Subject: New desktop paper folding machine

Hello,

We sell mailroom equipment to schools, clinics and small firms. Many still fold invoices and notices by hand. We want a desktop folding machine that takes sheets from a stack, folds each one once or twice, and delivers the folded pieces in their original order. We expect to sell 1,500 a year. It is a middle-priced product: buyers compare prices, but they also expect years of use.

The main job is US letter paper (216 x 279 mm) folded in three for a No. 10 envelope (241 x 105 mm), at 10,000 letters an hour or more. It must also fold ledger sheets (279 x 432 mm) in half, and take slips down to 100 x 150 mm. Paper is ordinary office stock, 75 to 105 g/m². One loading should be at least 400 sheets. The edges of a folded letter should meet within 2 mm across its width. Office staff change the fold and clear jams without tools.

It stands lengthwise on a 600 mm deep worktop, under a shelf 450 mm up, and may be 950 mm long with everything pushed in. Two people must be able to lift it, so keep it under 40 kg.

It runs in heated offices with paper dust about, from a 120 V outlet shared with other equipment: 2 A at most, through the usual detachable office cord (IEC 60320 C13). It will be certified to UL 62368-1. Fingers must stay out of the moving parts, and the machine must stop when a guard is opened. Whatever grips and separates the paper will wear, and our technicians must be able to replace it at the customer's desk without taking the frame apart.

The maker has its own machining, sheet metal, welding, painting and assembly, and regular suppliers for castings, mouldings, extrusions, pressings, rubber, sintered parts, springs, electronics and catalogue components.

Regards,
Product manager, mailroom equipment

# The design

**What 10,000 letters an hour asks**

A letter is 279 mm long. Two folds in a row need a gap between sheets, which I put at 110 mm. The paper speed must then be 10,000 × 0.389 m / 3,600 s = 1.08 m/s. I aim for 1.4 m/s.

A letter folded in three needs a first fold at 186 mm and a second at 93 mm. A ledger sheet in half needs 216 mm. Four hundred sheets at 0.1 mm make 40 mm of stack, and at the heaviest paper's 0.13 mm they make 52 mm; I allow 53 mm.

**Choosing how to fold, feed and set**

| Question | Chosen | Alternative | Why it loses here |
|---|---|---|---|
| Making the fold | Sheet runs against a stop and buckles into a roller nip | A blade strikes it into the nip | Each blade needs 2.8 timed strokes a second |
| Upper fold plate | Rises at 20° | Upright | Mouth at 250 mm plus a 348 mm plate is 598 mm; the shelf is at 450 mm |
| Taking one sheet | Rubber tyres over a friction pad | Suction | Pump and valves are dear for plain office paper |
| Separator | Pad sprung against the tyre | Fixed gap | For 0.1 mm paper, 0.1 mm of tyre wear lets two sheets through |
| Moving the fold stop | Screw with a half nut that releases | Screw alone | 278 mm of travel at 1 mm a turn is 278 turns |

The upper plate rises over the delivery and the lower plate slopes down under the feed table, so the two share the length with what lies above and below them. The table and the shelf behind it carry about 380 mm of a ledger sheet; the rest overhangs.

**Four rollers, three nips**

The rollers are 40 mm across with a 320 mm face, nitrile rubber on a 24 mm steel core. The motor turns at 2,000 rpm. A 16:48 belt brings the rollers to 667 rpm, which is π × 0.040 × 667/60 = 1.4 m/s.

The second roller is fixed. The others run in sliding bushes, each roller pushed by two 30 N springs. A roller weighs about 1.5 kg, which adds to the load at the top nip and subtracts at the bottom one, so the nips carry about 45 to 73 N. Under 73 N the core sags 5 × 73 × 352³ / (384 × 210,000 × 16,300) = 0.012 mm. A 12 mm core would sag sixteen times as far, 0.19 mm, nearly two sheets' thickness.

Gears of 40 teeth, module 1, match the roller diameter and keep all surfaces at one speed. As the rubber wears, the gears close up. Their 0.5 mm backlash allows 0.5 / (2 tan 20°), nearly 0.7 mm.

**One sheet at a time**

Springs lift the hinged table until the top sheet meets three 44 mm tyres, with an estimated 5 to 7 N, still to be tested. The middle tyre drags the sheet over the pad. An 8 N spring acts 9 mm from the pad's pivot and the tyre 25 mm from it, so the pad presses with about 3 N at rest, and some 4 N once the drag adds to it. The drag passes only 8.7 mm above the pivot, so it could wedge the pad only at a friction coefficient above 25/8.7, nearly 3.

The tyres run at 16/28 × 44/40 = 0.63 of roller speed. Over the roughly 66 mm from the stack's front edge to the first nip this opens a gap of 66 × (1/0.63 − 1) = 39 mm. A clutch on the feed shaft, timed by a sensor in the ramp, widens it to 110 mm for letters.

The feed shaft is split by a coupling. With two set screws undone, it slides 10 mm out of its near bush and lifts out with its tyres; the separator block then lifts off its pin.

**Keeping the fold square**

The stop's fingers run in slots in both skins of the plate, across a 2 mm paper channel. One 62 mm finger is the guide. With moulding draft its play is about 0.25 mm. Left loose, it would let a crease run 0.25/62 × 216 = 0.87 mm out of square across a letter, which parts the edges by twice that, 1.7 mm, and the other crease adds its own error. So two ball plungers of about 5 N each, pressed into the outermost finger away from the guide, push the stop sideways and hold the guide against one edge of its slot. The half nut's spring pushes the stop the same way through the lead screw, with up to 8 × 12.2/9.2 = 10.6 N; plungers that faced the other way would work against it and could leave the guide loose. To turn the stop, one outermost finger alone must be pushed with more than 2 × 5 × 31/84 = 3.7 N against the plungers, and with up to (10 × 31 + 10.6 × 17)/84 = 5.8 N when the nut's spring helps in full. A knob swivels the feed table by 1° each way to trim out crooked feeding.

**Fingers, mains and jams**

Each plate rests on four pins and lifts out by hand. The top cover swings up. Magnets in all three close reed switches in series with a relay coil, whose contact cuts the motor whatever the controller does. A web under the upper plate stands 3.2 mm from the third roller and closes that gap to fingers. Mains parts sit in an earthed steel base with a shut floor.

**Making it at 1,500 a year**

This volume suits laser cutting and folding, and small moulds. Large ones it does not repay.

| Pieces | Material | Process | What it asks of the shape |
|---|---|---|---|
| Two frames | 3 mm steel | Laser, ream, tap, powder coat | Flat; most positions cut in one plate |
| Base, table, ramp, top cover, deck, plate skins | 1 to 1.5 mm steel | Laser, press brake, powder coat | One inside radius per gauge |
| Side guides | 2 mm stainless | Laser, press brake, deburr | No paint for paper to wear |
| Side covers | ABS V0 | Thermoform, trim | Draft, rounded edges, no undercuts |
| Roller cores, shafts | Free-cutting steel | Turn ends, mill flats, zinc plate | Bar left as drawn between the ends |
| Roller covers | Nitrile rubber | Vulcanise on the core, turn true | Moulded oversize |
| Tyres | EPDM on aluminium hubs | Vulcanise | Even wall |
| Roller bushes | Sintered bronze | Press, sinter, size | Straight sides in the pressing direction |
| Gears, pulleys, stops | Acetal, some nylon | Injection mould | Cored webs, draft |
| Separator pad | Nitrile rubber | Compression mould | One constant section |

Apart from the guides, folded pieces stay at 1.5 mm or less for the sake of mass. The four plate skins alone, at about 1.2 kg each, would add nearly 5 kg if made as thick as the frames.

Motor, clutch, belts, power supply, inlet, screen, switches, sensors, ball plungers, flanged bushes and fasteners are bought.

**Order of assembly**

1. Fit feet, supply and inlet to the base; screw on the far frame and the motor.
2. Bring in rollers, ramp with separator, feed shaft, tie rods, table, conveyor, stacker and top cover while the near side is open.
3. Close with the near frame, then fit its roller bushes and squeeze in the nip springs.
4. Add gears, clutch, pulleys and belts, then the table springs and control board.
5. Hang the side covers, slide in the tray, and seat the fold plates.

**Check against the brief**

| Target | Verdict |
|---|---|
| 10,000 letters an hour | Met by calculation: 1.4 × 3,600 / 0.389 = about 13,000; the gap is to be tested |
| Letter for a No. 10 envelope | Met: 216 x 93 mm goes into 241 x 105 mm |
| Ledger in half; slips 100 mm wide | Met: guides set 88 to 312 mm, plates 317 mm clear for a 279 mm sheet, first fold up to 295 mm deep for the 216 mm needed |
| 75 to 105 g/m²; pieces in their original order | To be tested |
| 400 sheets | Met for 0.1 mm paper: 53 mm, about 530; not shown for the heaviest, at about 0.13 mm a sheet: even lying flat it takes 400 × 0.13 = 52 mm, where a 50 mm stack would hold some 380; how much more a loose stack of that paper needs is to be measured, and for more than 53 mm the ramp would have to reach lower too, or the last sheets slip under it |
| Edges within 2 mm | To be tested: in a letter the first crease is itself one of the edges that meet, so at full play its 0.87 mm and the second stop's 1.7 mm would add up to 2.6 mm. With each guide finger held against one edge of its slot, 0.1 mm of unevenness along the finger leaves 3 × 0.1/62 × 216 = 1.0 mm; the edge may be 2 × 62 / (3 × 216) = 0.19 mm uneven at most |
| 600 mm worktop, 450 mm shelf, 950 mm length | Met: 510 wide, 373 high, about 842 long |
| Under 40 kg | Met: 30 kg budgeted; a tally of pieces comes nearer 33 kg |
| 2 A at 120 V, C13 cord | C14 inlet takes the cord; the current is to be tested: 100 W / 120 V is 0.83 A, but with its losses a supply without power factor correction can draw about twice that at full load, so its data sheet must show 2 A at most |
| No tools for folds and jams | Met for setting folds and at the feeder; drawn straight out, the upper plate would rise to 373 + 348 sin 20° = 492 mm and hit the shelf, so it has to be tipped level on the way; lifted off its pins and drawn out 60 mm, it is clear of the top cover and stands 373 + 19 + 24 = 416 mm high, which leaves room to tip it; this, and jams between rollers, to be tested |
| Guards stop the machine; UL 62368-1 | Switches provided; not shown are how long the rollers run on once the motor is cut, and whether a finger reaches the tyres past the stack, or the belts and wheels at the delivery. Both have to be worked out, and may call for a brake or more guards; certification to be tested |
| Wearing parts replaced at the desk | Met for feed tyres and pad; missed for the fold rollers, which need the near frame off; that frame needs a separate bearing plate that unscrews to let them out endways, and how it keeps them parallel has to be worked out. The model that follows doesn't have this plate yet, and that holds up its release |
| Years of use, with paper dust about | Not shown: the life of tyres, pad, rollers, gears and motor, and how soon dust blinds the two sensors, need an endurance test |
| Middle price | Not costed; parts, tooling and labour have to be priced before release |

Weak spots still open:

- Ledger sheets folded in half run slower, at an estimated 7,000 an hour, because long pieces come to rest on the exit sensor. The product manager has to say whether that is enough.
- The delivery is short. Letters land some 40 mm apart on about 570 mm of belt and tray, then heap against the tray's end, so it needs emptying often. If the heap loses their order, the tray must grow longer.
- Replacing the conveyor belts still means taking off the near frame, as it does for the fold rollers until they have their bearing plate. Belts that can be joined in place would avoid it; none are chosen yet.

design.py (build123d, millimetres) builds the pieces and their assembly, and ends with product, the parts list, where each made piece names the folder of its shop programs. Its other words: bodies: what moves as one, the first standing still; joins: how the copies of a body hold; joints: a tree, each at 0 in the pose drawn; stops: copies that meet at the end of a range; couples: gears, screws, belts and cables; followers: pushed along until they touch; springs: their two ends; cables: drawn only; show: about six seconds of the product at work; prop: only held or worked on; in_place: wound, tied or threaded where it sits; carries: the load of its use; yearly: how many are made in a year; spec: the ratings, loads, sizes and flows of such a product; turn: leaves its place by turning. Part 1 of 3:

FILE: design.py
"""Desktop buckle folder: friction feeder, four fold rollers, two fold plates and a belt stacker."""
from math import acos, asin, atan2, copysign, cos, degrees, dist, pi, radians, sin, tan

from build123d import *


def polar(p, r, angle):
    return p[0] + r * cos(radians(angle)), p[1] + r * sin(radians(angle))


def point(p, angle, u, w):
    """The place u along and w above a line that leaves p at this angle."""
    return polar(polar(p, u, angle), w, angle + 90)


def bearing(p, q):
    return degrees(atan2(q[1] - p[1], q[0] - p[0]))


def middle(p, q):
    return (p[0] + q[0]) / 2, (p[1] + q[1]) / 2


# Pairs are (x, z) in the side view; side -1 is the operator's.
SIDES = (-1, 1)
THIN, SHEET, PLATE = 1, 1.5, 3  # steel gauges; every bend has one thickness as its inside radius
INNER, OUTER = 176, 179  # faces of the frames
HALF_LENGTH, FLOOR, TOP = 200, 8, 312
PLAY, SLACK = 0.2, 0.4  # clearance of machined or moulded parts, and in what is laser cut
LOCK_KNOB, FOLD_KNOB, KNOB_EDGE = (13, 10, 4), (20, 12, 6), 1  # diameter, length, thread

# Side covers: (depth, z)
COVER_WALL, COVER_DRAFT, COVER_EDGE, COVER_CREASE = 2.5, 3, 5, 2
BAND = [(0, FLOOR), (31, 10), (31, 211), (68, 213), (76, 243), (76, 256), (13, 311), (0, TOP)]
PANEL, PANEL_HALF, PANEL_DEPTH = [(0, 10.5), (53, 13.5), (58, 40), (58, 230), (0, 230)], 191, 58
WINDOW, WINDOW_R, WINDOW_DOWN, SCREEN = (88, 54), 3.5, 44, (100, 64, 7)
POSTS, POST_D, PILOT = [(-170, 50), (150, 50), (-100, 165), (160, 200)], 16, (3.3, 18)
KEYHOLE = 7  # a cover hangs in keyholes by three screw heads: with its first screw out, it slides this far and comes off

# Base and electrics
BASE_LEFT, BASE_RIGHT, BASE_TOP = -150, 170, 95
BASE_SCREWS, LID_SCREWS = [(-125, 18), (45, 18), (125, 18)], [(-110, 105), (75, 105)]
FEET = [(x, y) for x in (-125, 145) for y in (-150, 150)]
SUPPLY, SUPPLY_SCREWS, EARTH = (90, 0), [(90, -39), (90, 39)], (-100, -60)  # (x, y)
FRAME_EARTH = (-100, 45)
INLET_Y, INLET_Z, INLET_HOLE, INLET_PITCH = -90, 48, (56, 28), 68
BOARD, BOARD_SIZE, BOARD_HOLES = (-30, 130), (110, 64), [(x, y) for x in (-50, 50) for y in (-27, 27)]
BOARD_PLUGS = {"J1": (-41, -25.5), "J2": (30, -25.5), "J3": (-30, 24),  # supply, motor, screen
               "J4": (35, 24), "J5": (8, 24), "J7": (22, 24), "J8": (-14, 24)}  # guard switches, exit sensor, clutch, feed sensor
GROMMETS, REED = [(-30, 70), (88, 140), (-12, 210)], (22, 297)

# Fold rollers: the second is fixed, the others are sprung against their neighbours
ROLLER_D, CORE_D, FACE = 40, 24, 320
R2 = (36, 238)
R1, R3 = polar(R2, ROLLER_D, 70), polar(R2, ROLLER_D, -20)
R4 = polar(R3, ROLLER_D, -100)
ROLLERS, YIELD, FLOAT = [R1, R2, R3, R4], [70, 70, -10, -100], 0.7  # the way each gives, and how far
SPRUNG = (0, 2, 3)
BLOCK, SPRING_L, SPRING_TAB = 14, 12, 2.5
NIP_COIL, LIGHT_COIL, LIFT_COIL = (1, 8), (0.7, 7.4), (1, 10)  # wire and outside diameter
BORE, JOURNAL, FLAT, GROOVE, CLIP = 8, 7.95, 3.05, 6, 0.7  # two flats drive each wheel; grooves for DIN 6799 size 6
WHEEL_Y, WHEEL_W, TOOTH_W, SHAFT_END = 182.3, 9.5, 8, 195  # seat of gears and pulleys
GEAR_TEETH, MOTOR, MOTOR_PCD, MOTOR_SET = 40, (0, 59.3), 45, 4  # the motor slides in slots to tension its belt
PITCH, SMALL, MEDIUM, LARGE = 3, 16, 28, 48  # pulleys for HTD 3M belts, 6 wide
SHAFT_D, BUSH_D, BUSH_L = 11.96, 12, 14  # seats for ISO 2795 flanged bushes
ROD_D, ROD_L, TIE_D, TIE_THREAD, TIE = 6, 390, 10, 12, (112, 226)
PIN_D, PIN_L, COLLAR_D, COLLAR_L = 6, 6, 9, 5.5
HUNG = INNER - COLLAR_L - 0.5  # half width of what hangs on locating pins

# Feeder
FEED, TYRE_D, TYRE_W, HUB_D, BOSS_D, HUB_L, TYRES = (-20.6, 277), 44, 16, 32, 24, 24, (-26, 0, 26)
# The tyres run at 0.63 of the rollers' speed, which parts the sheets by 39. The clutch overruns once the first nip has a sheet, and the
# controller holds it off to widen that gap (to 110 for a letter fold) and to let the rollers run empty before a stop.
CLUTCH_D, CLUTCH_HUB, CLUTCH_FLAT, CLUTCH_END, CLUTCH_ARM = 28, 16, 7, 208.5, (22, 225)
# With its screws undone the coupling slides off the stub; the feed shaft then slides into the gap, out of its near bush, and lifts out.
SPLIT, SPLIT_GAP, NEAR_JOURNAL, COUPLING_L, COUPLING_SCREWS = 119, 12, 10, 44, (8, 36)
PIVOT, TABLE_RISE, TABLE_HALF, TABLE_REAR, TABLE_FRONT = (-172, 242), 14, 171, -22, 147.5
CRADLE_REAR, CRADLE_FRONT, CRADLE_WINDOW = TABLE_REAR + SHEET + SPRING_L, 135, (15, 70, -162, 162)
SWIVEL, SKEW, SKEW_Y, SKEW_Z = [(80, 0), (80, 140)], 1, -120, -24  # the table swivels on its first stud, the second limits it
SKEW_TRAVEL = -SKEW_Y * sin(radians(SKEW))
STACK, HOPPER, SHEET_HALF, GUIDE_T = 35, 53, 108, 2  # with a deeper hopper the last sheets would slip under the ramp


def table_angle(height):
    """Slope of the table when a stack of this height meets the tyres."""
    return bearing(PIVOT, FEED) - degrees(asin((TABLE_RISE + height + TYRE_D / 2) / dist(PIVOT, FEED)))


TABLE_RUN, TABLE_LOAD = table_angle(STACK + GUIDE_T), table_angle(HOPPER + GUIDE_T)
TABLE_UP, TABLE_DOWN = table_angle(-2.5), TABLE_LOAD - 1  # the slot's ends lie beyond worn tyres and the lever's dead centre
LIFT, ANCHOR, LIFT_Y = (40, -40), (-42, 231), 186  # the lift rod from the pivot, and its springs
LIFT_ROD = point(PIVOT, TABLE_RUN, *LIFT)
LIFT_SPRING = dist(LIFT_ROD, ANCHOR) - ROD_D / 2 - 2
GUIDE_Y, GUIDE_MIN, GUIDE_MAX = SHEET_HALF + GUIDE_T, 44, 156
GUIDE_REAR, GUIDE_HEEL, GUIDE_FRONT, GUIDE_H, GUIDE_LIP, GUIDE_FOOT = -42, -14, 90, 60, 15, 30
LOCK_X, LOCK_Y = 32, 8  # each lock screw's tip bears on the table, beside the slot
SLOT_X, GUIDE_STUDS, KEY = 42, (-8, -22), (8, 24)
PINION_TEETH, RACK_T, RACK_BACK = 20, 4, 18
PINION_H, RACK_Z = SHEET + RACK_T + SLACK + PLAY, -SHEET - SLACK - RACK_T
RACK_PINS = [(SLOT_X + s * (RACK_BACK + PLAY + 2.1), 0) for s in SIDES]  # they keep the racks in mesh
LEVER, LEVER_REST, LEVER_SWING, HANDLE, LEVER_W = (-178, 190), 212, 65, 58, 14  # its knob lies under the table's extension
LEVER_PIN, LEVER_KNOB = (15, 250), (18, 35)
SHELF, SHELF_SLOPE, SHELF_L, SHELF_SCREWS = (-196, 261.5), -3.7, 208, [(-191, 226), (-191, 247)]
WALL_X, RAMP_TOP, RAMP_RISE, RAMP_SCREWS = -22.5, 253.5, 5, [(-10.5, 226.5), (-10.5, 241.5)]
KNEE, KNEE_ANGLE, KNEE_L = 218, 19, 22.5  # below its knee the wall follows the table's arc
PAD, PAD_SLOPE, PAD_Z, PAD_GIVE = (20, 20), 6, 251, 1.5
# The separator's pivot lies close under the paper's way, so that drag doesn't wedge the pad against the tyre.
SEPARATOR, SEPARATOR_X, POCKET, PAD_LIP = (7, 249), -2, (7.6, 2), 2  # its pivot, and its spring's place
BLOCK_ENDS, BLOCK_FACES, FORK = (WALL_X + PAD_LIP - SEPARATOR[0], 5), (-4.5, 3.5), 2.1  # from the pivot
SEAT_Z, CHEEK = SEPARATOR[1] + BLOCK_FACES[0] + POCKET[1] - SPRING_L, PAD[1] / 2 + 0.3 + SHEET
RAMP_STUDS = [Pos(WALL_X, s * 16, SEAT_Z - 8.5) * Rot(0, 90, 0) for s in SIDES]
# A sensor in the ramp sees each sheet by itself: it counts, times the clutch and reports an empty table
FEED_SENSOR = Pos(WALL_X + 2 * SHEET, -26, RAMP_TOP - 2 * SHEET) * Rot(0, -RAMP_RISE, 0) * Pos(29, 0, 2 * SHEET) * Rot(0, 0, -90)
LENS_HOLE, SENSOR_STUD = 6.2, 12

# Top cover
HINGE, HOOD_REST, HOOD_OPEN = (-34, 296), (15, 285), 95
HOOD_REAR, HOOD_FRONT, HOOD_TOP, HOOD_DEPTH = -42, 71, 306, 18
HOOD_SLOT, HOOD_TABS = (-13, 240, 5), [(x, s * y) for x, y in ((-2, 150), (35, 85)) for s in SIDES]
GUARD_X, GUARD_LOW, GUARD_HALF = 4, 266, 162

# Fold plates: u runs from the mouth outward, w from the middle of the paper channel
UPPER, UPPER_SLOPE = polar(middle(R1, R2), 20, bearing(R2, R1) - 90), 20  # each mouth lies on the line in which the sheet leaves its nip
LOWER, LOWER_SLOPE = polar(middle(R2, R3), 26, bearing(R2, R3) - 90), 17
PLATE_L, CHANNEL, MOUTH, TOP_LIP = 348, 2, -3, (12.5, 11.5)  # the bottom skin's edge; the lip's place and height
SKIN = CHANNEL / 2 + SHEET
SIDE_DEPTH, END_DEPTH, PAN_HALF, PAN_DEPTH = 26, 24, 112, 29.5
PAN_FULL, WEB = 150, (24, 17)  # up to here the pan's sides taper, for lifting the stacker's rod; its web's place and depth
WING, WEB_HALF = 12, 157  # two wings carry the web along the whole roller
INNER_PIN, UPPER_PIN, LOWER_PIN, PLATE_LIFT = (36, -13), (125, -22), (225, -23), (3.6, 2.3)
EDGE_SCREWS, END_SCREWS = [(28 + 102 * k, s * 162) for k in range(4) for s in SIDES], [(s * 102, -15) for s in SIDES]
PLATE_MAGNET, RUNNER, RUNNER_AT, RUNNER_SCREWS = (70, -13), (12, 10, 155), (127.5, -30), (-60, 60)
FINGERS, FINGER, FACE_R, FACE_LEAD, KEY_PLAY = (-84, -38, 38, 84), (62, 12, 13.2), 9.5, 1.2, 0.15
# Two ball plungers in the first finger push the stop the way the half nut's spring does, so that its guide finger keeps to one edge of its slot.
PLUNGER, PLUNGERS, PLUNGER_Y = (4, 5, 5.1), (20, 42), FINGERS[0] - FINGER[1] / 2 - 0.1  # diameter, length, height; places along the finger
STOP_MIN, STOP_MAX, STOP_AT, STOP_W, STOP_T = -3.5, 275, (166, 67), -6.7, 3  # set for a letter fold
LEAD_W, LEAD_L, MID_SLOT, NUT_U, NUT_T = -11, 345, (35, 19), 45, 4
NUT_PIVOT, NUT_SPRING, RELEASE, RELIEF_D = 9.2, -3, 1.5, 6.5  # heights from the lead screw
SCALE, SCALE_Y, TICK = (300, 14, 0.8), -99, 5

# Conveyor and stacker: u runs down the deck from its drive shaft
DRIVE, DECK_SLOPE, DECK_L, DECK_END, BELT_Y, BELT = (105.7, 186), -14, 282, 262, 41, (20, 1.2)
SHAFT_W = PLAY - SHAFT_D / 2
DECK, IDLER = point(DRIVE, DECK_SLOPE, 0, -SHAFT_W), polar(DRIVE, DECK_L, DECK_SLOPE)
RAIL_END, RAIL_SLOPE, RAIL_L = (310, -19), 9.6, 298
DECK_SCREWS, SENSOR_U = [(30, -20), (80, -20)], 24
TRAY_SLOPE, TRAY_L, TRAY_OUT, TRAY_HALF, TRAY_END = DECK_SLOPE + RAIL_SLOPE, 400, 290, 174, (220, 68, 45)
RAIL = point(point(DECK, DECK_SLOPE, *RAIL_END), TRAY_SLOPE, 0, SHEET)
TRAY_RISE = dist(RAIL, IDLER) * sin(radians(bearing(RAIL, IDLER) - TRAY_SLOPE))
TRAY, TRAY_SIDE = polar(IDLER, TRAY_RISE, TRAY_SLOPE - 90), TRAY_RISE - BUSH_D / 2 - 2 * SLACK
KEEPER_D = 7.1  # a standoff in each skirt holds the drawn-out tray down
KEEPER = point(TRAY, TRAY_SLOPE, -95, TRAY_SIDE + SLACK + KEEPER_D / 2)
NOTCHES, NOTCH_DEPTH, ARM_L, ARM_HALF, ARM_TOP = [(143 + 23 * i, 229) for i in range(3)], 8.5, 112, 24, 10
STACKER_D, STACKER_W, STACKER_Y, STACKER_LIFT, LETTERS = 62, 24, 29, 44.4, 2
BELT_TOP = PLAY + BELT[1]
ROD_W = dist(DECK, NOTCHES[0]) * sin(radians(bearing(DECK, NOTCHES[0]) - DECK_SLOPE))
ARM_SLOPE = DECK_SLOPE - degrees(asin((ROD_W - BELT_TOP - LETTERS - STACKER_D / 2) / ARM_L))
AXLE, AXLE_CLIP = polar(NOTCHES[0], ARM_L, ARM_SLOPE), STACKER_Y + STACKER_W + PLAY

PINS = [point(UPPER, UPPER_SLOPE, *INNER_PIN), point(UPPER, UPPER_SLOPE, *UPPER_PIN),
        *[point(LOWER, LOWER_SLOPE, -u, w) for u, w in (INNER_PIN, LOWER_PIN)], HINGE, HOOD_REST]
REEDS = [REED, point(UPPER, UPPER_SLOPE, *PLATE_MAGNET), point(LOWER, LOWER_SLOPE, -PLATE_MAGNET[0], PLATE_MAGNET[1])]
RUNNER_HOLES = [point(LOWER, LOWER_SLOPE, -RUNNER_AT[0] - u, RUNNER_AT[1]) for u in RUNNER_SCREWS]
DECK_HOLES = [point(DECK, DECK_SLOPE, *p) for p in DECK_SCREWS]
BOLTS = BASE_SCREWS + RAMP_SCREWS + SHELF_SCREWS + DECK_HOLES
MOTOR_HOLES = [polar(MOTOR, MOTOR_PCD / 2, 30 + 90 * i) for i in range(4)]
BELOW, ABOVE = (Align.CENTER, Align.CENTER, Align.MAX), (Align.CENTER, Align.CENTER, Align.MIN)
CUT = Mode.SUBTRACT


def seen_from(origin, angle, p):
    """The place p for a piece whose origin lies there, with its x axis at this angle."""
    return polar((0, 0), dist(origin, p), bearing(origin, p) - angle)


def across(p, y, side=1, turn=0):
    """A place whose z axis points across the machine, toward that side."""
    return Plane((p[0], y, p[1]), x_dir=(cos(radians(turn)), 0, sin(radians(turn))), z_dir=(0, side, 0)).location


def sloped(p, angle):
    return Pos(p[0], 0, p[1]) * Rot(0, -angle, 0)


def slab(points, start, end, on=Plane.XY, taper=0):
    """A polygon on a plane, extruded from start to end."""
    with BuildPart() as part:
        with BuildSketch(on.offset(start)):
            Polygon(*points, align=None)
        extrude(amount=abs(end - start), dir=on.z_dir * copysign(1, end - start), taper=taper)
    return part.part


def rect(x0, x1, y0, y1):
    return [(x0, y0), (x1, y0), (x1, y1), (x0, y1)]


def turned(points):
    """A profile of (radius, z), revolved."""
    with BuildPart() as part:
        with BuildSketch(Plane.XZ):
            Polygon(*points, align=None)
        revolve(axis=Axis.Z)
    return part.part


def flange(a, b, shape, t=SHEET, angle=90):
    """Bend and flange on the edge a-b of a sheet that lies under z = 0, left of that edge; a positive angle bends down.
    shape: the outside height, or the corners (along, height) from b round to a."""
    length, back = dist(a, b), 2 * t * tan(radians(abs(angle) / 2))
    corners = shape if isinstance(shape, list) else [(length, shape), (0, shape)]
    axis = Axis((0, 0, -2 * t if angle > 0 else t), (copysign(1, angle), 0, 0))
    with BuildPart() as part:
        with BuildSketch(Plane.XZ):
            Rectangle(length, t, align=(Align.MIN, Align.MAX))
        revolve(axis=axis, revolution_arc=abs(angle))
        add(slab([(0, 0), (length, 0), *[(s, back - h) for s, h in corners]], -t, 0).rotate(axis, abs(angle)))
    return Pos(*a) * Rot(0, 0, bearing(a, b)) * part.part


def both(part):
    return [part, part.mirror(Plane.XZ)]


def side_flanges(x0, x1, half, shape, t=SHEET, angle=90):
    """Flanges on both sides, half out from the middle to their outer faces; corners are (x, height)."""
    shape = [(x - x0, h) for x, h in shape] if isinstance(shape, list) else shape
    return both(flange((x0, 2 * t - half), (x1, 2 * t - half), shape, t, angle))


def holes(places, d, depth=500):
    with Locations(*places):
        Cylinder(d / 2, depth, mode=CUT)


def cross_holes(points, d):
    holes([across(p, 0) for p in points], d)


# Frame and covers
def make_frame(near):
    """Drawn flat: its y is the machine's z."""
    with BuildPart() as frame:
        with BuildSketch():
            with Locations((0, (TOP + FLOOR) / 2)):
                RectangleRounded(2 * HALF_LENGTH, TOP - FLOOR, 4)
            with Locations(Location(R2, YIELD[1])):
                Rectangle(BLOCK + SLACK, BLOCK + SLACK, mode=CUT)
            for i in SPRUNG:  # window for a sliding bush: shoulders stop it, and its spring is squeezed in last, over the short tab
                edge, stop, end = (BLOCK + SLACK) / 2, BLOCK / 2 + FLOAT, BLOCK / 2 + SPRING_L
                outline = [(-edge - 1, edge), (stop, edge), (stop, 5), (end, 5), (end, 2.5), (end - SPRING_TAB, 2.5)]
                with Locations(Location(ROLLERS[i], YIELD[i])):
                    Polygon(*[(u, -w) for u, w in outline], *outline[::-1], align=None, mode=CUT)
            swing = [bearing((0, 0), LIFT) + a for a in (TABLE_DOWN, TABLE_UP)]
            SlotArc(Edge.make_circle(dist((0, 0), LIFT), Plane(PIVOT), *swing), ROD_D + SLACK, mode=CUT)
            SlotCenterPoint(*[(x, z + NOTCH_DEPTH) for x, z in NOTCHES[1:]], ROD_D + SLACK, mode=CUT)
            with Locations(*[(x, z + 4.2) for x, z in NOTCHES]):
                SlotCenterToCenter(8, ROD_D + SLACK, rotation=90, mode=CUT)
            for x, z in POSTS[1:]:
                SlotCenterPoint((x - KEYHOLE / 2, z), (x, z), 4.5, mode=CUT)
                with Locations((x - KEYHOLE, z)):
                    Circle(4.5, mode=CUT)
            if not near:
                for places, d in (([MOTOR], 22.5), (MOTOR_HOLES, 4.5)):
                    with Locations(*places):
                        SlotCenterToCenter(MOTOR_SET, d, rotation=90, mode=CUT)
        extrude(amount=PLATE)
        holes(LID_SCREWS, 3)  # M3
        holes([ANCHOR, FRAME_EARTH], 4)  # M4, and a clinch stud
        holes(RUNNER_HOLES, 3.4)
        holes(BOLTS + POSTS[:1], 4.5)
        holes([PIVOT, TIE], 5.5)
        holes(PINS, PIN_D)
        holes([FEED, DRIVE], BUSH_D)
        if near:
            holes([point(BOARD, 0, *p) for p in BOARD_HOLES], 4.2)
            holes(GROMMETS, 14)
            holes(REEDS, 6)
            holes([LEVER], 5.5)
            holes([polar(LEVER, *LEVER_PIN)], 5)
        else:
            holes([polar(FEED, *CLUTCH_ARM)], 4.2)
            holes([GROMMETS[1]], 14)
    return frame.part


def make_base():
    x0, x1, y = BASE_LEFT + 2 * SHEET, BASE_RIGHT - 2 * SHEET, INNER - 2 * SHEET
    high = BASE_TOP - FLOOR
    wall = [(2 * y, 5), (y + INNER - 0.5, 5), (y + INNER - 0.5, high), (y - INNER + 0.5, high), (y - INNER + 0.5, 5), (0, 5)]
    with BuildPart() as base:
        add(slab(rect(x0, x1, -y, y), -SHEET, 0))
        add(side_flanges(x0, x1, INNER, 16, angle=-90))
        add([flange((x1, -y), (x1, y), wall, angle=-90), flange((x0, y), (x0, -y), wall, angle=-90)])
        cross_holes([(x, z - FLOOR - SHEET) for x, z in BASE_SCREWS], 4.5)
        holes(SUPPLY_SCREWS, 3.4)
        holes([EARTH], 4)
        with BuildSketch(Plane.YZ.offset(BASE_LEFT)):
            with Locations((INLET_Y, INLET_Z - FLOOR - SHEET)):
                RectangleRounded(*INLET_HOLE, 1.5)
                with GridLocations(INLET_PITCH, 1, 2, 1):
                    Circle(1.7)
            with Locations((55, 44)), GridLocations(12, 40, 14, 2):  # vents; the floor is shut, as that of a fire enclosure
                SlotOverall(26, 3.5, rotation=90)
        extrude(amount=SHEET, mode=CUT)
    return base.part


def make_lid():
    with BuildPart() as lid:
        add(slab(rect(BASE_LEFT, BASE_RIGHT, 2 * THIN - INNER, INNER - 2 * THIN), -THIN, 0))
        add(side_flanges(BASE_LEFT, BASE_RIGHT, INNER, 16, THIN, -90))
        cross_holes([(x, z - BASE_TOP - THIN) for x, z in LID_SCREWS], 3.4)
    return lid.part

def cover_body(inset, foot=PLAY):
    """The side cover as a solid, inset from its outside; z is its depth, y the height."""
    with BuildPart() as body:
        for profile, half in ((BAND, HALF_LENGTH), (PANEL, PANEL_HALF)):
            with BuildPart() as block:
                with BuildSketch(Plane.YZ):
                    (start, *steps, end) = [(z, d) for d, z in profile]
                    outline = [polar(start, 20, bearing(steps[0], start)), *steps, polar(end, 20, bearing(steps[-1], end))]
                    Polygon(*outline, align=None)
                    if inset:
                        offset(amount=-inset, kind=Kind.INTERSECTION)
                extrude(amount=HALF_LENGTH + 10, both=True)
                split(bisect_by=Plane.XY.offset(foot))
                for s in SIDES:
                    end = Plane((s * (half - inset), 0, 0), z_dir=(-s, 0, -tan(radians(COVER_DRAFT))))
                    split(bisect_by=end)
                edges = [e for e in block.edges() if e.center().Z > 1]
                inner = [e for e in edges if abs(e.center().X) < 1 and dist((e.center().Z, e.center().Y), BAND[2]) < 5]
                fillet([e for e in edges if e not in inner], COVER_EDGE - inset)
        creased = lambda e, faces: len(faces) == 2 and faces[0].normal_at(e.center()).dot(faces[1].normal_at(e.center())) < 0.99
        borders = [(face, face.edges()) for face in body.faces()]
        fillet([e for e in body.edges() if e.center().Z > 1 and creased(e, [face for face, rim in borders if e in rim])], COVER_CREASE)
    return body.part


def screen_plane():
    (d0, z0), (d1, z1) = BAND[6], BAND[5]
    d, z = polar((d0, z0), WINDOW_DOWN, bearing((d0, z0), (d1, z1)))
    return Plane((0, z, d), x_dir=(1, 0, 0), z_dir=(0, d1 - d0, z0 - z1))

def make_cover(near):
    with BuildPart() as cover:
        add(cover_body(0))
        add(cover_body(COVER_WALL), mode=CUT)
        if near:
            with BuildSketch(screen_plane()):
                RectangleRounded(*WINDOW, WINDOW_R)
            extrude(amount=2 * COVER_WALL, both=True, mode=CUT)
    return cover.part


def make_post():
    with BuildPart() as post:
        Cylinder(POST_D / 2, PANEL_DEPTH - COVER_WALL, align=ABOVE)
        add(turned([(0, 0), (PILOT[0] / 2, 0), (PILOT[0] / 2, PILOT[1]), (0, PILOT[1] + 1)]), mode=CUT)
    return post.part


def make_top_cover():
    y, hinge = HUNG - 2 * SHEET, (HINGE[0], HOOD_TOP - HINGE[1])
    # the tail meets the feed shaft's bush when the cover stands open
    edge = HOOD_OPEN - bearing(HINGE, FEED) + degrees(asin(BUSH_D / 2 / dist(HINGE, FEED)))
    tail = [(hinge[0] - 6, HOOD_DEPTH), polar(hinge, 12, edge), polar(hinge, 26, edge), (hinge[0] - 25, 9), (HOOD_REAR, 5)]
    nose = Axis((HOOD_FRONT, 0, -2 * SHEET), (0, 1, 0))
    with BuildPart() as cover:
        add(slab(rect(HOOD_REAR, HOOD_FRONT, -y, y), -SHEET, 0))
        add(side_flanges(HOOD_REAR, HOOD_FRONT, HUNG, [(HOOD_FRONT, HOOD_DEPTH), *tail]))
        add(flange((HOOD_FRONT, -y), (HOOD_FRONT, y), 12 + 2 * SHEET * tan(pi / 8), angle=45))
        add(flange((HOOD_FRONT + 12, -y), (HOOD_FRONT + 12, y), 8, angle=45).rotate(nose, 45))
        cross_holes([(HINGE[0], HINGE[1] - HOOD_TOP)], PIN_D + SLACK)
        holes([across((REED[0], REED[1] - HOOD_TOP), -HUNG)], 6.1, 10)
        with BuildSketch():  # slots for a hand-feed chute
            with Locations((HOOD_SLOT[0], 0)):
                SlotOverall(*HOOD_SLOT[1:], rotation=90)
            with Locations(*HOOD_TABS):
                SlotOverall(12, 3)
        extrude(amount=-SHEET, mode=CUT)
    return cover.part


def make_guard():
    """Hangs from the top cover: keeps fingers from the first nip, and holds a curled sheet down. Drawn flat, x up the machine."""
    top, y = HOOD_TOP - SHEET - 2 * THIN, GUARD_HALF
    with BuildPart() as flat:
        add(slab(rect(GUARD_LOW, top, -y, y), -THIN, 0))
        add([flange((top, -y), (top, y), 14, THIN), flange((GUARD_LOW, y), (GUARD_LOW, -y), 16, THIN, 82)])
    with BuildPart() as guard:
        add(Pos(GUARD_X, 0, 0) * Rot(0, -90, 0) * flat.part)
    return guard.part


def make_tie_rod():
    end = INNER - TIE_THREAD
    with BuildPart() as rod:
        Cylinder(TIE_D / 2, 2 * INNER)
        chamfer(rod.edges().filter_by(GeomType.CIRCLE), 0.5)
        bore = turned([(0, INNER), (0, end - 5.3), (2.1, end - 4), (2.1, end), (2.5, end), (2.5, INNER)])  # M5
        add([bore, bore.mirror(Plane.XY)], mode=CUT)
    return rod.part


def pin_profile():
    """Knurled stub, collar and pin."""
    r, stub, end = PIN_D / 2, PIN_D / 2 + 0.025, COLLAR_L + PIN_L
    return [(0, -PLATE), (stub - 0.3, -PLATE), (stub, 0.5 - PLATE), (stub, 0), (COLLAR_D / 2, 0), (COLLAR_D / 2, COLLAR_L),
            (r, COLLAR_L), (r, end - 0.6), (r - 0.6, end), (0, end)]


def make_pin():
    return turned(pin_profile())


def make_cross_rod():
    with BuildPart() as rod:
        Cylinder(ROD_D / 2, ROD_L)
    return rod.part


# Rollers, shafts and drive
def journal(d, shoulder, end, groove=None):
    """One end of a shaft as (radius, z), from its shoulder outward."""
    r = JOURNAL / 2
    ring = [(r, groove), (GROOVE / 2, groove), (GROOVE / 2, groove + CLIP + 0.1), (r, groove + CLIP + 0.1)] if groove else []
    return [*([(d / 2, shoulder - 0.5), (d / 2 - 0.5, shoulder), (r, shoulder)] if d else []), *ring, (r, end - 0.5), (r - 0.5, end), (0, end)]


def butt(end):
    """An end that goes into the coupling."""
    return [(SHAFT_D / 2, end - 0.5), (SHAFT_D / 2 - 0.5, end), (0, end)]


ROLLER_END = [(CORE_D / 2, FACE / 2), (6, FACE / 2), *journal(12, INNER - PLATE - 1.5 * PLAY, SHAFT_END, WHEEL_Y + WHEEL_W)]
DRIVEN_END = journal(SHAFT_D, OUTER - BUSH_L - PLAY, SHAFT_END, WHEEL_Y + WHEEL_W)
PLAIN_END = journal(SHAFT_D, OUTER - BUSH_L - PLAY, OUTER + 2)
IDLER_END = journal(SHAFT_D, INNER - BUSH_L - PLAY, INNER + 5.5, INNER + 2 + PLAY)
AXLE_END = journal(None, None, AXLE_CLIP + 3, AXLE_CLIP)
FEED_ENDS = journal(SHAFT_D, OUTER - BUSH_L - PLAY, OUTER - BUSH_L - PLAY + NEAR_JOURNAL), butt(SPLIT - SPLIT_GAP / 2)
STUB_ENDS = butt(-SPLIT - SPLIT_GAP / 2), journal(SHAFT_D, OUTER - BUSH_L - PLAY, CLUTCH_END + 3.2, CLUTCH_END)


def make_shaft(lower, upper, flats=()):
    with BuildPart() as shaft:
        add(turned([*[(r, -z) for r, z in lower[::-1]], *upper]))
        for s in flats:
            add([slab(rect(k * FLAT, k * BORE, -BORE, BORE), s * WHEEL_Y, s * upper[-1][1]) for k in SIDES], mode=CUT)
    return shaft.part


def make_roller_core():
    return make_shaft(ROLLER_END, ROLLER_END, SIDES)


def make_drive_shaft():
    return make_shaft(PLAIN_END, DRIVEN_END, [1])


def make_feed_shaft():
    return make_shaft(*FEED_ENDS)


def make_feed_stub():
    return make_shaft(*STUB_ENDS, [1])


def make_idler_shaft():
    return make_shaft(IDLER_END, IDLER_END)


def make_axle():
    return make_shaft(AXLE_END, AXLE_END)


def make_ring(outer, inner, length):
    with BuildPart() as ring:
        Cylinder(outer / 2, length, align=ABOVE)
        holes([(0, 0)], inner, 3 * length)
    return ring.part


def make_spring(wire, outer, length):
    """As fitted; coils and hooks are left undrawn."""
    return make_ring(outer, outer - 2 * wire, length)


def make_roller_cover(stock=0):
    return turned(rect(CORE_D / 2, ROLLER_D / 2 + stock, -FACE / 2, FACE / 2))


def make_slide_bush():
    with BuildPart() as bush:
        Box(BLOCK, BLOCK, 2 * PLATE, align=ABOVE)
        Box(BLOCK, BLOCK + 6, PLATE, align=BELOW)
        fillet(bush.edges().filter_by(Axis.Z), 0.5)
        holes([(0, 0)], BORE)
    return bush.part


def flatted(d, flat, length):
    """A round bar with two flats."""
    with BuildPart() as bar:
        with BuildSketch():
            Circle(d / 2)
            Rectangle(2 * flat, d, mode=Mode.INTERSECT)
        extrude(amount=length)
    return bar.part


def gear_outline(teeth, backlash, depth=1.25):
    """Involute teeth of module 1 and 20 degrees, one centred on +x."""
    r, root = teeth / 2, teeth / 2 - depth
    base = r * cos(radians(20))
    involute = lambda radius: tan(a := acos(min(base / radius, 1))) - a
    half = lambda radius: degrees((pi / 2 - backlash / 2) / (2 * r) + involute(r) - involute(radius))
    flank = lambda at, s: [polar((0, 0), radius, at + s * half(radius)) for radius in (root, r, r + 1)]
    with BuildSketch() as outline:
        with BuildLine():
            for k in range(teeth):
                rising, falling = flank(360 * k / teeth, -1), flank(360 * k / teeth, 1)
                ThreePointArc(*rising)
                Line(rising[2], falling[2])
                ThreePointArc(*falling[::-1])
                Line(falling[0], flank(360 * (k + 1) / teeth, -1)[0])
        make_face()
    return outline.sketch


def hollow(hub, rim, face, web):
    """A drafted ring pocket with a rounded floor."""
    ring = turned([(hub, face), (rim, face), (rim - 0.15, web), (hub + 0.15, web)])
    add(ring.fillet(0.7, ring.edges().filter_by_position(Axis.Z, web - 0.01, web + 0.01).filter_by(GeomType.CIRCLE)), mode=CUT)


def core_out(rim, lower, upper, height):
    """Hollow a wheel on both sides between its hub and its rim, leaving a web."""
    for face, web in ((0, lower), (height, upper)):
        hollow(6.5, rim, face, web)


def make_gear():
    with BuildPart() as gear:
        extrude(gear_outline(GEAR_TEETH, 0.5, 1.75), TOOTH_W)  # the rubber sets the centre distance: thin, deep teeth let it close by 0.65
        core_out(16, 2.75, 5.25, TOOTH_W)
        with Locations((0, 0, TOOTH_W)):
            Cylinder(6.5, WHEEL_W - TOOTH_W, align=ABOVE)
        add(flatted(BORE, FLAT + 0.03, WHEEL_W), mode=CUT)
    return gear.part


def pulley_r(teeth):
    return teeth * PITCH / (2 * pi) - 0.38


def make_pulley(teeth):
    r, rim = pulley_r(teeth), WHEEL_W - TOOTH_W
    with BuildPart() as pulley:
        with BuildSketch():
            Circle(r)
            with PolarLocations(r - 0.35, teeth):  # round grooves with flared mouths
                Circle(0.85, mode=CUT)
                Polygon((-0.3, -0.78), (0.6, -1.1), (0.6, 1.1), (-0.3, 0.78), align=None, mode=CUT)
        extrude(amount=WHEEL_W)
        Cylinder(r + 2, rim, align=ABOVE)
        if teeth == LARGE:
            core_out(r - 3.5, 3.5, 6, WHEEL_W)
        add(flatted(CLUTCH_HUB - 0.08, CLUTCH_FLAT, WHEEL_W) if teeth == MEDIUM else flatted(BORE, FLAT + 0.03, WHEEL_W), mode=CUT)
    return pulley.part


def make_belt(span, r0, r1, width, t):
    """Round two wheels, the second span along x; teeth are left undrawn."""
    a = degrees(acos((r0 - r1) / span))
    with BuildPart() as belt:
        with BuildSketch():
            for grown, mode in ((t, Mode.ADD), (0, CUT)):
                p, q = [[polar(c, r + grown, s * a) for s in SIDES] for c, r in (((0, 0), r0), ((span, 0), r1))]
                with BuildLine():
                    ThreePointArc(p[1], (-r0 - grown, 0), p[0])
                    Line(p[0], q[0])
                    ThreePointArc(q[0], (span + r1 + grown, 0), q[1])
                    Line(q[1], p[1])
                make_face(mode=mode)
        extrude(amount=width / 2, both=True)
    return belt.part


# Feeder
def make_hub():
    with BuildPart() as hub:
        Cylinder(HUB_D / 2, TYRE_W, align=ABOVE)
        Cylinder(BOSS_D / 2, HUB_L, align=ABOVE)
        holes([(0, 0)], round(SHAFT_D))
        holes([Pos(8, 0, (TYRE_W + HUB_L) / 2) * Rot(0, 90, 0)], 4, 12)  # M4
    return hub.part


def make_coupling():
    with BuildPart() as coupling:
        add(make_ring(BOSS_D, round(SHAFT_D), COUPLING_L))
        holes([Pos(8, 0, z) * Rot(0, 90, 0) for z in COUPLING_SCREWS], 4, 12)  # M4
    return coupling.part


def make_tyre():
    return make_ring(TYRE_D, HUB_D, TYRE_W)


def skew_flange(x, y, depth):
    """A rear flange, with a lobe for the skew screw; x is its outer face."""
    at = y - SKEW_Y
    lobe = [(2 * y, 10), (at + 22, 10), (at + 12, depth), (at - 12, depth), (at - 22, 10), (0, 10)]
    return flange((x + 2 * SHEET, y), (x + 2 * SHEET, -y), lobe)


def make_cradle():
    """Hangs on the tie rod and carries the table; the racks run in its window."""
    x, y, rise = CRADLE_REAR + 2 * SHEET, TABLE_HALF - 2 * SHEET, TABLE_RISE - SHEET
    rod, (pivot, limit) = (LIFT[0], rise - LIFT[1]), SWIVEL
    skirt = [(CRADLE_FRONT, 9), (rod[0] + 8, rod[1] + 8), (rod[0] - 8, rod[1] + 8), (-11, 22), (-11, 4.5), (x, 4.5)]
    with BuildPart() as cradle:
        add(slab(rect(x, CRADLE_FRONT, -y, y), -SHEET, 0))
        add(side_flanges(x, CRADLE_FRONT, TABLE_HALF, skirt))
        add(skew_flange(CRADLE_REAR, y - 4, 7 - SKEW_Z))
        cross_holes([(0, -rise)], TIE_D + SLACK)
        cross_holes([(rod[0], -rod[1])], ROD_D + 0.3)
        holes([Pos(CRADLE_REAR, SKEW_Y, SKEW_Z + SHEET) * Rot(0, 90, 0)], 5.4, 5)
        holes([pivot], 4.2, 10)
        with BuildSketch():
            Polygon(*rect(*CRADLE_WINDOW), align=None)
            with Locations(limit):
                SlotOverall(4 + 2 * limit[1] * sin(radians(SKEW)), 4 + SLACK)
        extrude(amount=-SHEET, mode=CUT)
    return cradle.part


def make_table():
    """Its front corners are cut back, to clear the ramp as it swivels."""
    x, y = TABLE_REAR + 2 * SHEET, TABLE_HALF - 1
    half = [(x, -y), (TABLE_FRONT - 3, -y), (TABLE_FRONT, TYRES[0] - TYRE_W / 2)]
    with BuildPart() as table:
        add(slab(half + [(u, -v) for u, v in half[::-1]], -SHEET, 0))
        add(skew_flange(TABLE_REAR, y - 4, 8 - SKEW_Z))
        with BuildSketch(Plane.YZ.offset(TABLE_REAR)):
            with Locations((SKEW_Y, SKEW_Z)):
                SlotOverall(8.5, 4.5)
        extrude(amount=SHEET, mode=CUT)
        holes([(SLOT_X, 0), *SWIVEL], 4, 10)
        holes(RACK_PINS, 4.2, 10)
        with BuildSketch():
            with Locations(*[(SLOT_X, s * ((GUIDE_MIN + GUIDE_MAX + sum(GUIDE_STUDS)) / 2)) for s in SIDES]):
                SlotOverall(GUIDE_MAX - GUIDE_MIN + KEY[1], KEY[0] + SLACK, rotation=90)
        extrude(amount=-SHEET, mode=CUT)
    return table.part


def make_guide(side):
    """Its wall is drawn flat, with y up from the table and z toward the paper, then stood up."""
    low, high = 2 * GUIDE_T, GUIDE_H - 2 * GUIDE_T
    with BuildPart() as flat:
        add(slab([(GUIDE_HEEL, low), (GUIDE_FRONT, low), (GUIDE_FRONT, high), (GUIDE_REAR, high)], -GUIDE_T, 0))
        add(flange((GUIDE_HEEL, low), (GUIDE_FRONT, low), GUIDE_FOOT + GUIDE_T, GUIDE_T, -90))
        add(flange((GUIDE_FRONT, high), (GUIDE_REAR, high), GUIDE_LIP, GUIDE_T))
        if side > 0:  # slot for a cross-fold guide
            add(slab(rect(42, 50, 36, 51), -GUIDE_T, 0), mode=CUT)
    with BuildPart() as guide:
        add(Plane.XZ * flat.part)
        holes([(SLOT_X, y) for y in GUIDE_STUDS], 3, 10)
        holes([(LOCK_X, LOCK_Y, GUIDE_H)], 5.4, 10)
    return guide.part if side > 0 else guide.part.mirror(Plane.XZ)


def make_rack():
    """Module 1; its origin lies under the guide's wall, its teeth face the pinion."""
    r, centre = PINION_TEETH / 2, sum(GUIDE_STUDS) / 2
    gaps = [-GUIDE_Y + pi * k for k in range(-18, 24)]
    wide, narrow = [pi / 4 + 0.04 + s * tan(radians(20)) for s in (1, -1.25)]
    with BuildPart() as rack:
        with BuildSketch():
            Polygon(*rect(r - 1, RACK_BACK, -GUIDE_MAX - 12, centre), align=None)
            Polygon(*rect(-6, RACK_BACK, centre - KEY[1] / 2, centre + KEY[1] / 2), align=None)
            with Locations(*[(r, y) for y in gaps]):
                Polygon((-1, -wide), (1.25, -narrow), (1.25, narrow), (-1, wide), align=None, mode=CUT)
        extrude(amount=RACK_T)
        with BuildSketch():
            with Locations((0, centre)):
                SlotOverall(KEY[1], KEY[0], rotation=90)
        extrude(amount=-RACK_Z)
        holes([(0, y) for y in GUIDE_STUDS], 3.2)
        add(slab(rect(-2.2, 2.2, centre - 3.6, centre + 3.6), -RACK_Z, 2, taper=1), mode=CUT)  # cores the key
    return rack.part


def make_pinion():
    with BuildPart() as pinion:
        extrude(gear_outline(PINION_TEETH, 0.3), PINION_H)
        Cylinder(14, SHEET, align=ABOVE)
        hollow(4.4, 6.6, PINION_H, 2)
        holes([(0, 0)], 4.2)
    return pinion.part


def make_knob(d, length, thread):
    """Knurled, tapped through."""
    with BuildPart() as knob:
        Cylinder(d / 2, length, align=ABOVE)
        chamfer(knob.edges().filter_by(GeomType.CIRCLE), KNOB_EDGE)
        holes([(0, 0)], thread)
    return knob.part


def make_lock_knob():
    return make_knob(*LOCK_KNOB)


def make_fold_knob():
    return make_knob(*FOLD_KNOB)


def make_lever():
    """Drawn at rest. The lift rod swings freely in its window; as the lever is raised, the window's long edge draws the rod back,
    and so the table down, until the rod drops behind a nose."""
    rod = lambda slope, turn: seen_from(LEVER, -turn, point(PIVOT, slope, *LIFT))
    window = [rod(TABLE_DOWN, 0), rod(TABLE_UP, 0), rod(TABLE_LOAD - 0.7, LEVER_SWING - 10), rod(TABLE_LOAD - 0.2, LEVER_SWING), rod(TABLE_DOWN, LEVER_SWING)]
    knob, arc = polar((0, 0), HANDLE, LEVER_REST), [window[0], rod((TABLE_DOWN + TABLE_UP) / 2, 0), window[1]]
    with BuildSketch() as cam:
        Polygon(*window, align=None)
    with BuildPart() as lever:
        with BuildSketch():
            offset(cam.sketch, 10)
            Circle(23)
            SlotCenterPoint(middle((0, 0), knob), knob, LEVER_W)
            offset(cam.sketch, ROD_D / 2 + PLAY, mode=CUT)
            SlotArc(Edge.make_three_point_arc(*arc), ROD_D + 1, mode=CUT)
            SlotArc(Edge.make_circle(LEVER_PIN[0], Plane.XY, LEVER_PIN[1], LEVER_PIN[1] + LEVER_SWING), 5 + SLACK, mode=CUT)
        extrude(amount=PLATE)
        holes([(0, 0), knob], 5)
    return lever.part


def make_extension():
    y, tip = INNER - 2 * SHEET, 2 * SHEET - SHELF_L
    screws = [seen_from(SHELF, SHELF_SLOPE, p) for p in SHELF_SCREWS]
    with BuildPart() as shelf:
        add(slab(rect(tip, 0, -y, y), -SHEET, 0))
        add(side_flanges(tip + 18, 0, INNER, [(0, 5), (13, 5), (13, 42), (0, 42), (0, 28), (tip + 18, 15)]))
        add(flange((tip, y), (tip, -y), 14))
        cross_holes(screws, 4.5)
    return shelf.part


def make_ramp():
    """The wall that holds the stack back is drawn flat, x up the machine, then stood up."""
    y, top, half = INNER - 2 * SHEET, RAMP_TOP - 2 * SHEET, PAD[1] / 2 + SLACK
    with BuildPart() as flat:
        add(slab(rect(KNEE, top, -y, y), -SHEET, 0))
        add(side_flanges(KNEE + 2, top - 3, INNER, 20))
        add(flange((top, 6 - y), (top, y - 6), 47.5, angle=90 - RAMP_RISE))
        add(flange((KNEE, y - 6), (KNEE, 6 - y), KNEE_L, angle=-KNEE_ANGLE))
        add(slab(rect(PAD_Z - PAD_GIVE, top + 10, -half, half), -PAD[0] - 4, 1), mode=CUT)
    with BuildPart() as ramp:
        add(Pos(WALL_X, 0, 0) * Rot(0, -90, 0) * flat.part)
        cross_holes(RAMP_SCREWS, 4.5)
        holes([*RAMP_STUDS, FEED_SENSOR * Pos(SENSOR_STUD, 0)], 3, 4)
        holes([FEED_SENSOR], LENS_HOLE, 4)
    return ramp.part

def make_separator_bracket():
    """Its floor seats the spring, its cheeks carry the pivot."""
    x0, x1, y, high = WALL_X + 3 * SHEET, SEPARATOR[0] + 6, CHEEK - 2 * SHEET, PAD_Z - SEAT_Z + SHEET
    ears = [(2 * y, 4), (2 * y + 12, 4), (2 * y + 12, 14), (-12, 14), (-12, 4), (0, 4)]
    with BuildPart() as bracket:
        with Locations((0, 0, SEAT_Z)):
            add(slab(rect(x0, x1, -y, y), -SHEET, 0))
            add(side_flanges(x0 + 3, x1, CHEEK, [(x1, high + (x1 - x0 - 3) * tan(radians(RAMP_RISE))), (x0 + 3, high)], angle=-90))
            add(flange((x0, y), (x0, -y), ears))
        cross_holes([SEPARATOR], 4)
        holes([(SEPARATOR_X, 0, SEAT_Z)], 4.2, 5)
        holes(RAMP_STUDS, 3.4, 10)
    return bracket.part


def make_separator():
    """Drawn about its pivot, z along the paper's way. The sheet's drag holds its fork on the pin; with the feed shaft out it lifts off."""
    r, depth = POCKET[0] / 2, POCKET[1]
    with BuildPart() as block:
        add(slab(rect(-PAD[1] / 2, PAD[1] / 2, *BLOCK_FACES), *BLOCK_ENDS))
        add(slab(rect(-PAD[1], PAD[1], -FORK, FORK), -FORK, BLOCK_ENDS[1]), mode=CUT)
        add(Pos(0, BLOCK_FACES[0], SEPARATOR_X - SEPARATOR[0]) * Rot(-90, 0, 0) * turned([(0, 0), (r, 0), (r, depth), (0, depth + 0.6 * r)]), mode=CUT)
    return block.part


def make_pad():
    """Its section, drawn flat: a lip over the block's end, a lead-in of 15 degrees, then the face that presses on the middle tyre with 4 N as it feeds."""
    touch = polar((FEED[0] - WALL_X, FEED[1] - PAD_Z), TYRE_D / 2, PAD_SLOPE - 90)
    seat = SEPARATOR[1] + BLOCK_FACES[1] - PAD_Z
    underside = [(0, 0), (PAD_LIP, 0), (PAD_LIP, seat), (PAD[0], seat)]
    return slab([*underside, (PAD[0], touch[1] + (PAD[0] - touch[0]) * tan(radians(PAD_SLOPE))), touch, (0, 2.9)], 0, PAD[1])

# Fold plates
def stop_slots(key=2 * SLACK):
    """The fingers' slots run out at the mouth, and one in the middle passes the squeeze lever; key: the play of the finger that keeps the stop square."""
    end, plays = STOP_MAX + FINGER[0], (2 * SLACK, 2 * SLACK, key, 2 * SLACK)
    slots = [(MOUTH, y, FINGER[1] + play) for y, play in zip(FINGERS, plays)] + [(MID_SLOT[0], 0, MID_SLOT[1])]
    add([slab(rect(start, end, y - wide / 2, y + wide / 2), STOP_W - SLACK, STOP_W + FINGER[2] + SLACK) for start, y, wide in slots], mode=CUT)


def end_holes():
    holes([Pos(PLATE_L, y, w) * Rot(0, 90, 0) for y, w in END_SCREWS], 3.4, 10)
    holes([Pos(0, 0, LEAD_W) * Rot(0, 90, 0)], 6.3, 3 * PLATE_L)


def make_top_skin(upper):
    """Its lip bridges the fingers' slots."""
    y, end, (u, w) = HUNG - 2 * SHEET, PLATE_L - 2 * SHEET, INNER_PIN
    pin, reach, half, near = (UPPER_PIN, end, y, -1) if upper else (LOWER_PIN, end - 48, PAN_HALF, 1)
    fork, lip, r = u - 14, TOP_LIP[0] + 2 * SHEET, (PIN_D + SLACK) / 2
    with BuildPart() as skin:
        with Locations((0, 0, SKIN)):
            add(slab(rect(lip, end, -y, y), -SHEET, 0))
            add(side_flanges(fork, reach, HUNG, [(reach, SIDE_DEPTH), (fork + 12, SIDE_DEPTH), (fork, SIDE_DEPTH - 3)]))
            add(flange((end, -half), (end, half), END_DEPTH))
            add(flange((lip, y), (lip, -y), TOP_LIP[1], angle=-90))
        with BuildSketch(Plane.XZ):  # a flared fork for the inner pin, a notch for the outer
            SlotCenterPoint((u - 3, w), (u + 0.5, w), 2 * r)
            Polygon((fork, w + r + 6), (fork, w - r - 2), (u - 3, w - r), (u - 3, w + r), align=None)
            SlotCenterPoint(polar(pin, 5, bearing(INNER_PIN, pin) - 90), (pin[0], pin[1] - SLACK / 2), 2 * r)
        extrude(amount=INNER, both=True, mode=CUT)
        stop_slots()
        holes([across(PLATE_MAGNET, near * HUNG)], 6.1, 10)
        holes(EDGE_SCREWS, 3.4)
        end_holes()
    return skin.part


def make_bottom_skin():
    """One shape and one set of edge screws for both plates, also at the lower plate's bare corners"""
    with BuildPart() as skin:
        add(slab(rect(MOUTH, PLATE_L - SHEET - THIN, 3 - HUNG, HUNG - 3), -SKIN, -CHANNEL / 2))
        stop_slots(KEY_PLAY)
        holes(EDGE_SCREWS, 3.4)
    return skin.part


def make_pan():
    """Spot-welded under the bottom skin. Its web ties that skin's strips together, carries the lead screw's inner end, ends the stop's travel,
    and keeps fingers from being drawn in between roller and skin."""
    start, end, y, window = WEB[0] + 2 * THIN, PLATE_L - SHEET - 2 * THIN, PAN_HALF - 2 * THIN, FINGERS[-1]
    side = start + WING + 2 * THIN
    with BuildPart() as pan:
        with Locations((0, 0, -SKIN)):
            add([slab(rect(start, end, -y, y), -THIN, 0), slab(rect(start, start + WING, -WEB_HALF, WEB_HALF), -THIN, 0)])
            add(side_flanges(side, end, PAN_HALF, [(end, PAN_DEPTH), (PAN_FULL, PAN_DEPTH), (side, WEB[1] - 3)], THIN))
            add([flange((end, -y), (end, y), PAN_DEPTH, THIN), flange((start, WEB_HALF), (start, -WEB_HALF), WEB[1], THIN)])
            add(slab(rect(start + 16, STOP_MAX + FINGER[0], -window, window), -THIN, 0), mode=CUT)
        stop_slots()
        end_holes()
    return pan.part


def make_runner():
    """The lower plate slides on two of these to its inner pins."""
    wide, high, length = RUNNER
    with BuildPart() as runner:
        add(slab(rect(0, wide, -high / 2, high / 2), -length / 2, length / 2))
        holes([Pos(0, 0, z) * Rot(0, 90, 0) for z in RUNNER_SCREWS], 2.3, 3 * wide)
    return runner.part


def make_stop(drilled=True):
    """x = 0 is the face that the paper meets, z = 0 the underside of its bar. Slid right out to the mouth,
    the fingers' hollow faces lead the sheet past the bottom skin's edge, onto the next roller and into its nip, for a half fold."""
    (length, wide, high), front, half, deep = FINGER, WEB[0] + THIN - STOP_MIN, FINGERS[-1] + 12, -12
    bar = [(front, -half), (42, -half), (length - 2, FINGERS[1]), (length - 2, FINGERS[2]), (42, half), (front, half)]
    cheek, crown = NUT_T / 2 + 0.1, high - 5
    toe = FACE_R * (cos(asin((crown - 0.5) / FACE_R)) - 1)
    pocket = lambda wall: [(NUT_U + s * (u + wall), y) for s in (1, -1) for u, y in
                           [(cheek, -9 - wall), (cheek, 6.5 - wall), (4, 6.5 - wall), (4, 7 + SPRING_L + wall)][::s]]
    with BuildSketch(Plane.XZ) as face:
        with BuildLine():
            RadiusArc((toe, 0.5), (0, crown), -FACE_R)
            Polyline((0, crown), (FACE_LEAD, high + 1), (toe - 1, high + 1), (toe - 1, 0.5), (toe, 0.5))
        make_face()
    with BuildPart() as stop:
        add(slab(bar, 0, STOP_T))
        for y in FINGERS:
            add(slab(rect(toe, length, y - wide / 2, y + wide / 2), 0, high, taper=0.6))
            add(slab(rect(2.5, length - 2.7, y - wide / 2 + 2.7, y + wide / 2 - 2.7), 0, high - 2.7, taper=0.6), mode=CUT)
        seat = PLUNGER_Y + PLUNGER[1]
        add([slab(rect(x - 1.4, x + 1.4, seat - 0.3, FINGERS[0] + 4), high - 2, 0, taper=0.6) for x in PLUNGERS])  # ribs that back the plungers
        extrude(face.sketch, half, both=True, mode=CUT)
        for x in (NUT_U - 5, NUT_U + cheek):  # cheeks for the half nut's pivot, and the thumb rest of its lever
            add(slab(rect(x, x + 5 - cheek, -7.5, 5), STOP_T, 9, taper=0.6))
        add(slab(rect(NUT_U - 5, NUT_U + 5, -7.5, -4.5), STOP_T, 17, taper=0.6))
        add(slab(pocket(2.7), 0, deep, taper=0.6))
        add(slab(pocket(0.13), deep, 0, taper=0.6), mode=CUT)
        add(slab(rect(NUT_U - 8, NUT_U + 8, -3.2, 3.2), deep, LEAD_W - STOP_W + 3.2, taper=0.6), mode=CUT)
        add(slab(rect(NUT_U - cheek, NUT_U + cheek, -4.5, 9.6), 0, STOP_T), mode=CUT)
        if drilled:
            holes([Pos(NUT_U, 0, LEAD_W + NUT_PIVOT - STOP_W) * Rot(0, 90, 0)], 3, 12)
            holes([Pos(x, seat - 10, PLUNGER[2]) * Rot(90, 0, 0) for x in PLUNGERS], PLUNGER[0], 20)
    return stop.part


def half_nut_blank():
    """A ring round the screw, a tongue for the spring, and a neck up to the tab."""
    tongue = [(7, NUT_SPRING - 2), (13, NUT_SPRING - 2), (13, NUT_SPRING + 2), (7, NUT_SPRING + 2)]
    neck = NUT_PIVOT + 3.8
    return slab([(-7.5, -7), (7, -7), *tongue, (7, 6), (9, neck), (9, 21.5), (4, 21.5), (4, neck), (-4, neck), (-4, 3.8), (-7.5, 3.8)], 0, NUT_T)


def make_half_nut():
    """Drawn flat about the screw. Squeezing its tab swings the thread off the screw."""
    with BuildPart() as nut:
        add(half_nut_blank())
        holes([(0, 0)], 6)  # M6
        holes([(-RELEASE, 0)], RELIEF_D)
        holes([(0, NUT_PIVOT)], 3.2)
    return nut.part


def scale_ticks():
    """Both ends of each tick; they start at the edge beside the slot."""
    edge = SCALE[1] / 2 - 1
    return [((x, edge), (x, edge - (4 if x % (2 * TICK) else 7))) for x in range(TICK, SCALE[0], TICK)]


def make_scale():
    with BuildPart() as scale_:
        add(slab(rect(0, SCALE[0], -SCALE[1] / 2, SCALE[1] / 2), 0, SCALE[2]))
        with BuildSketch(Plane.XY.offset(SCALE[2])):
            for (x, start), (_, end) in scale_ticks():
                Polygon(*rect(x - 0.1, x + 0.1, end, start), align=None)
        extrude(amount=-0.3, mode=CUT)
    return scale_.part
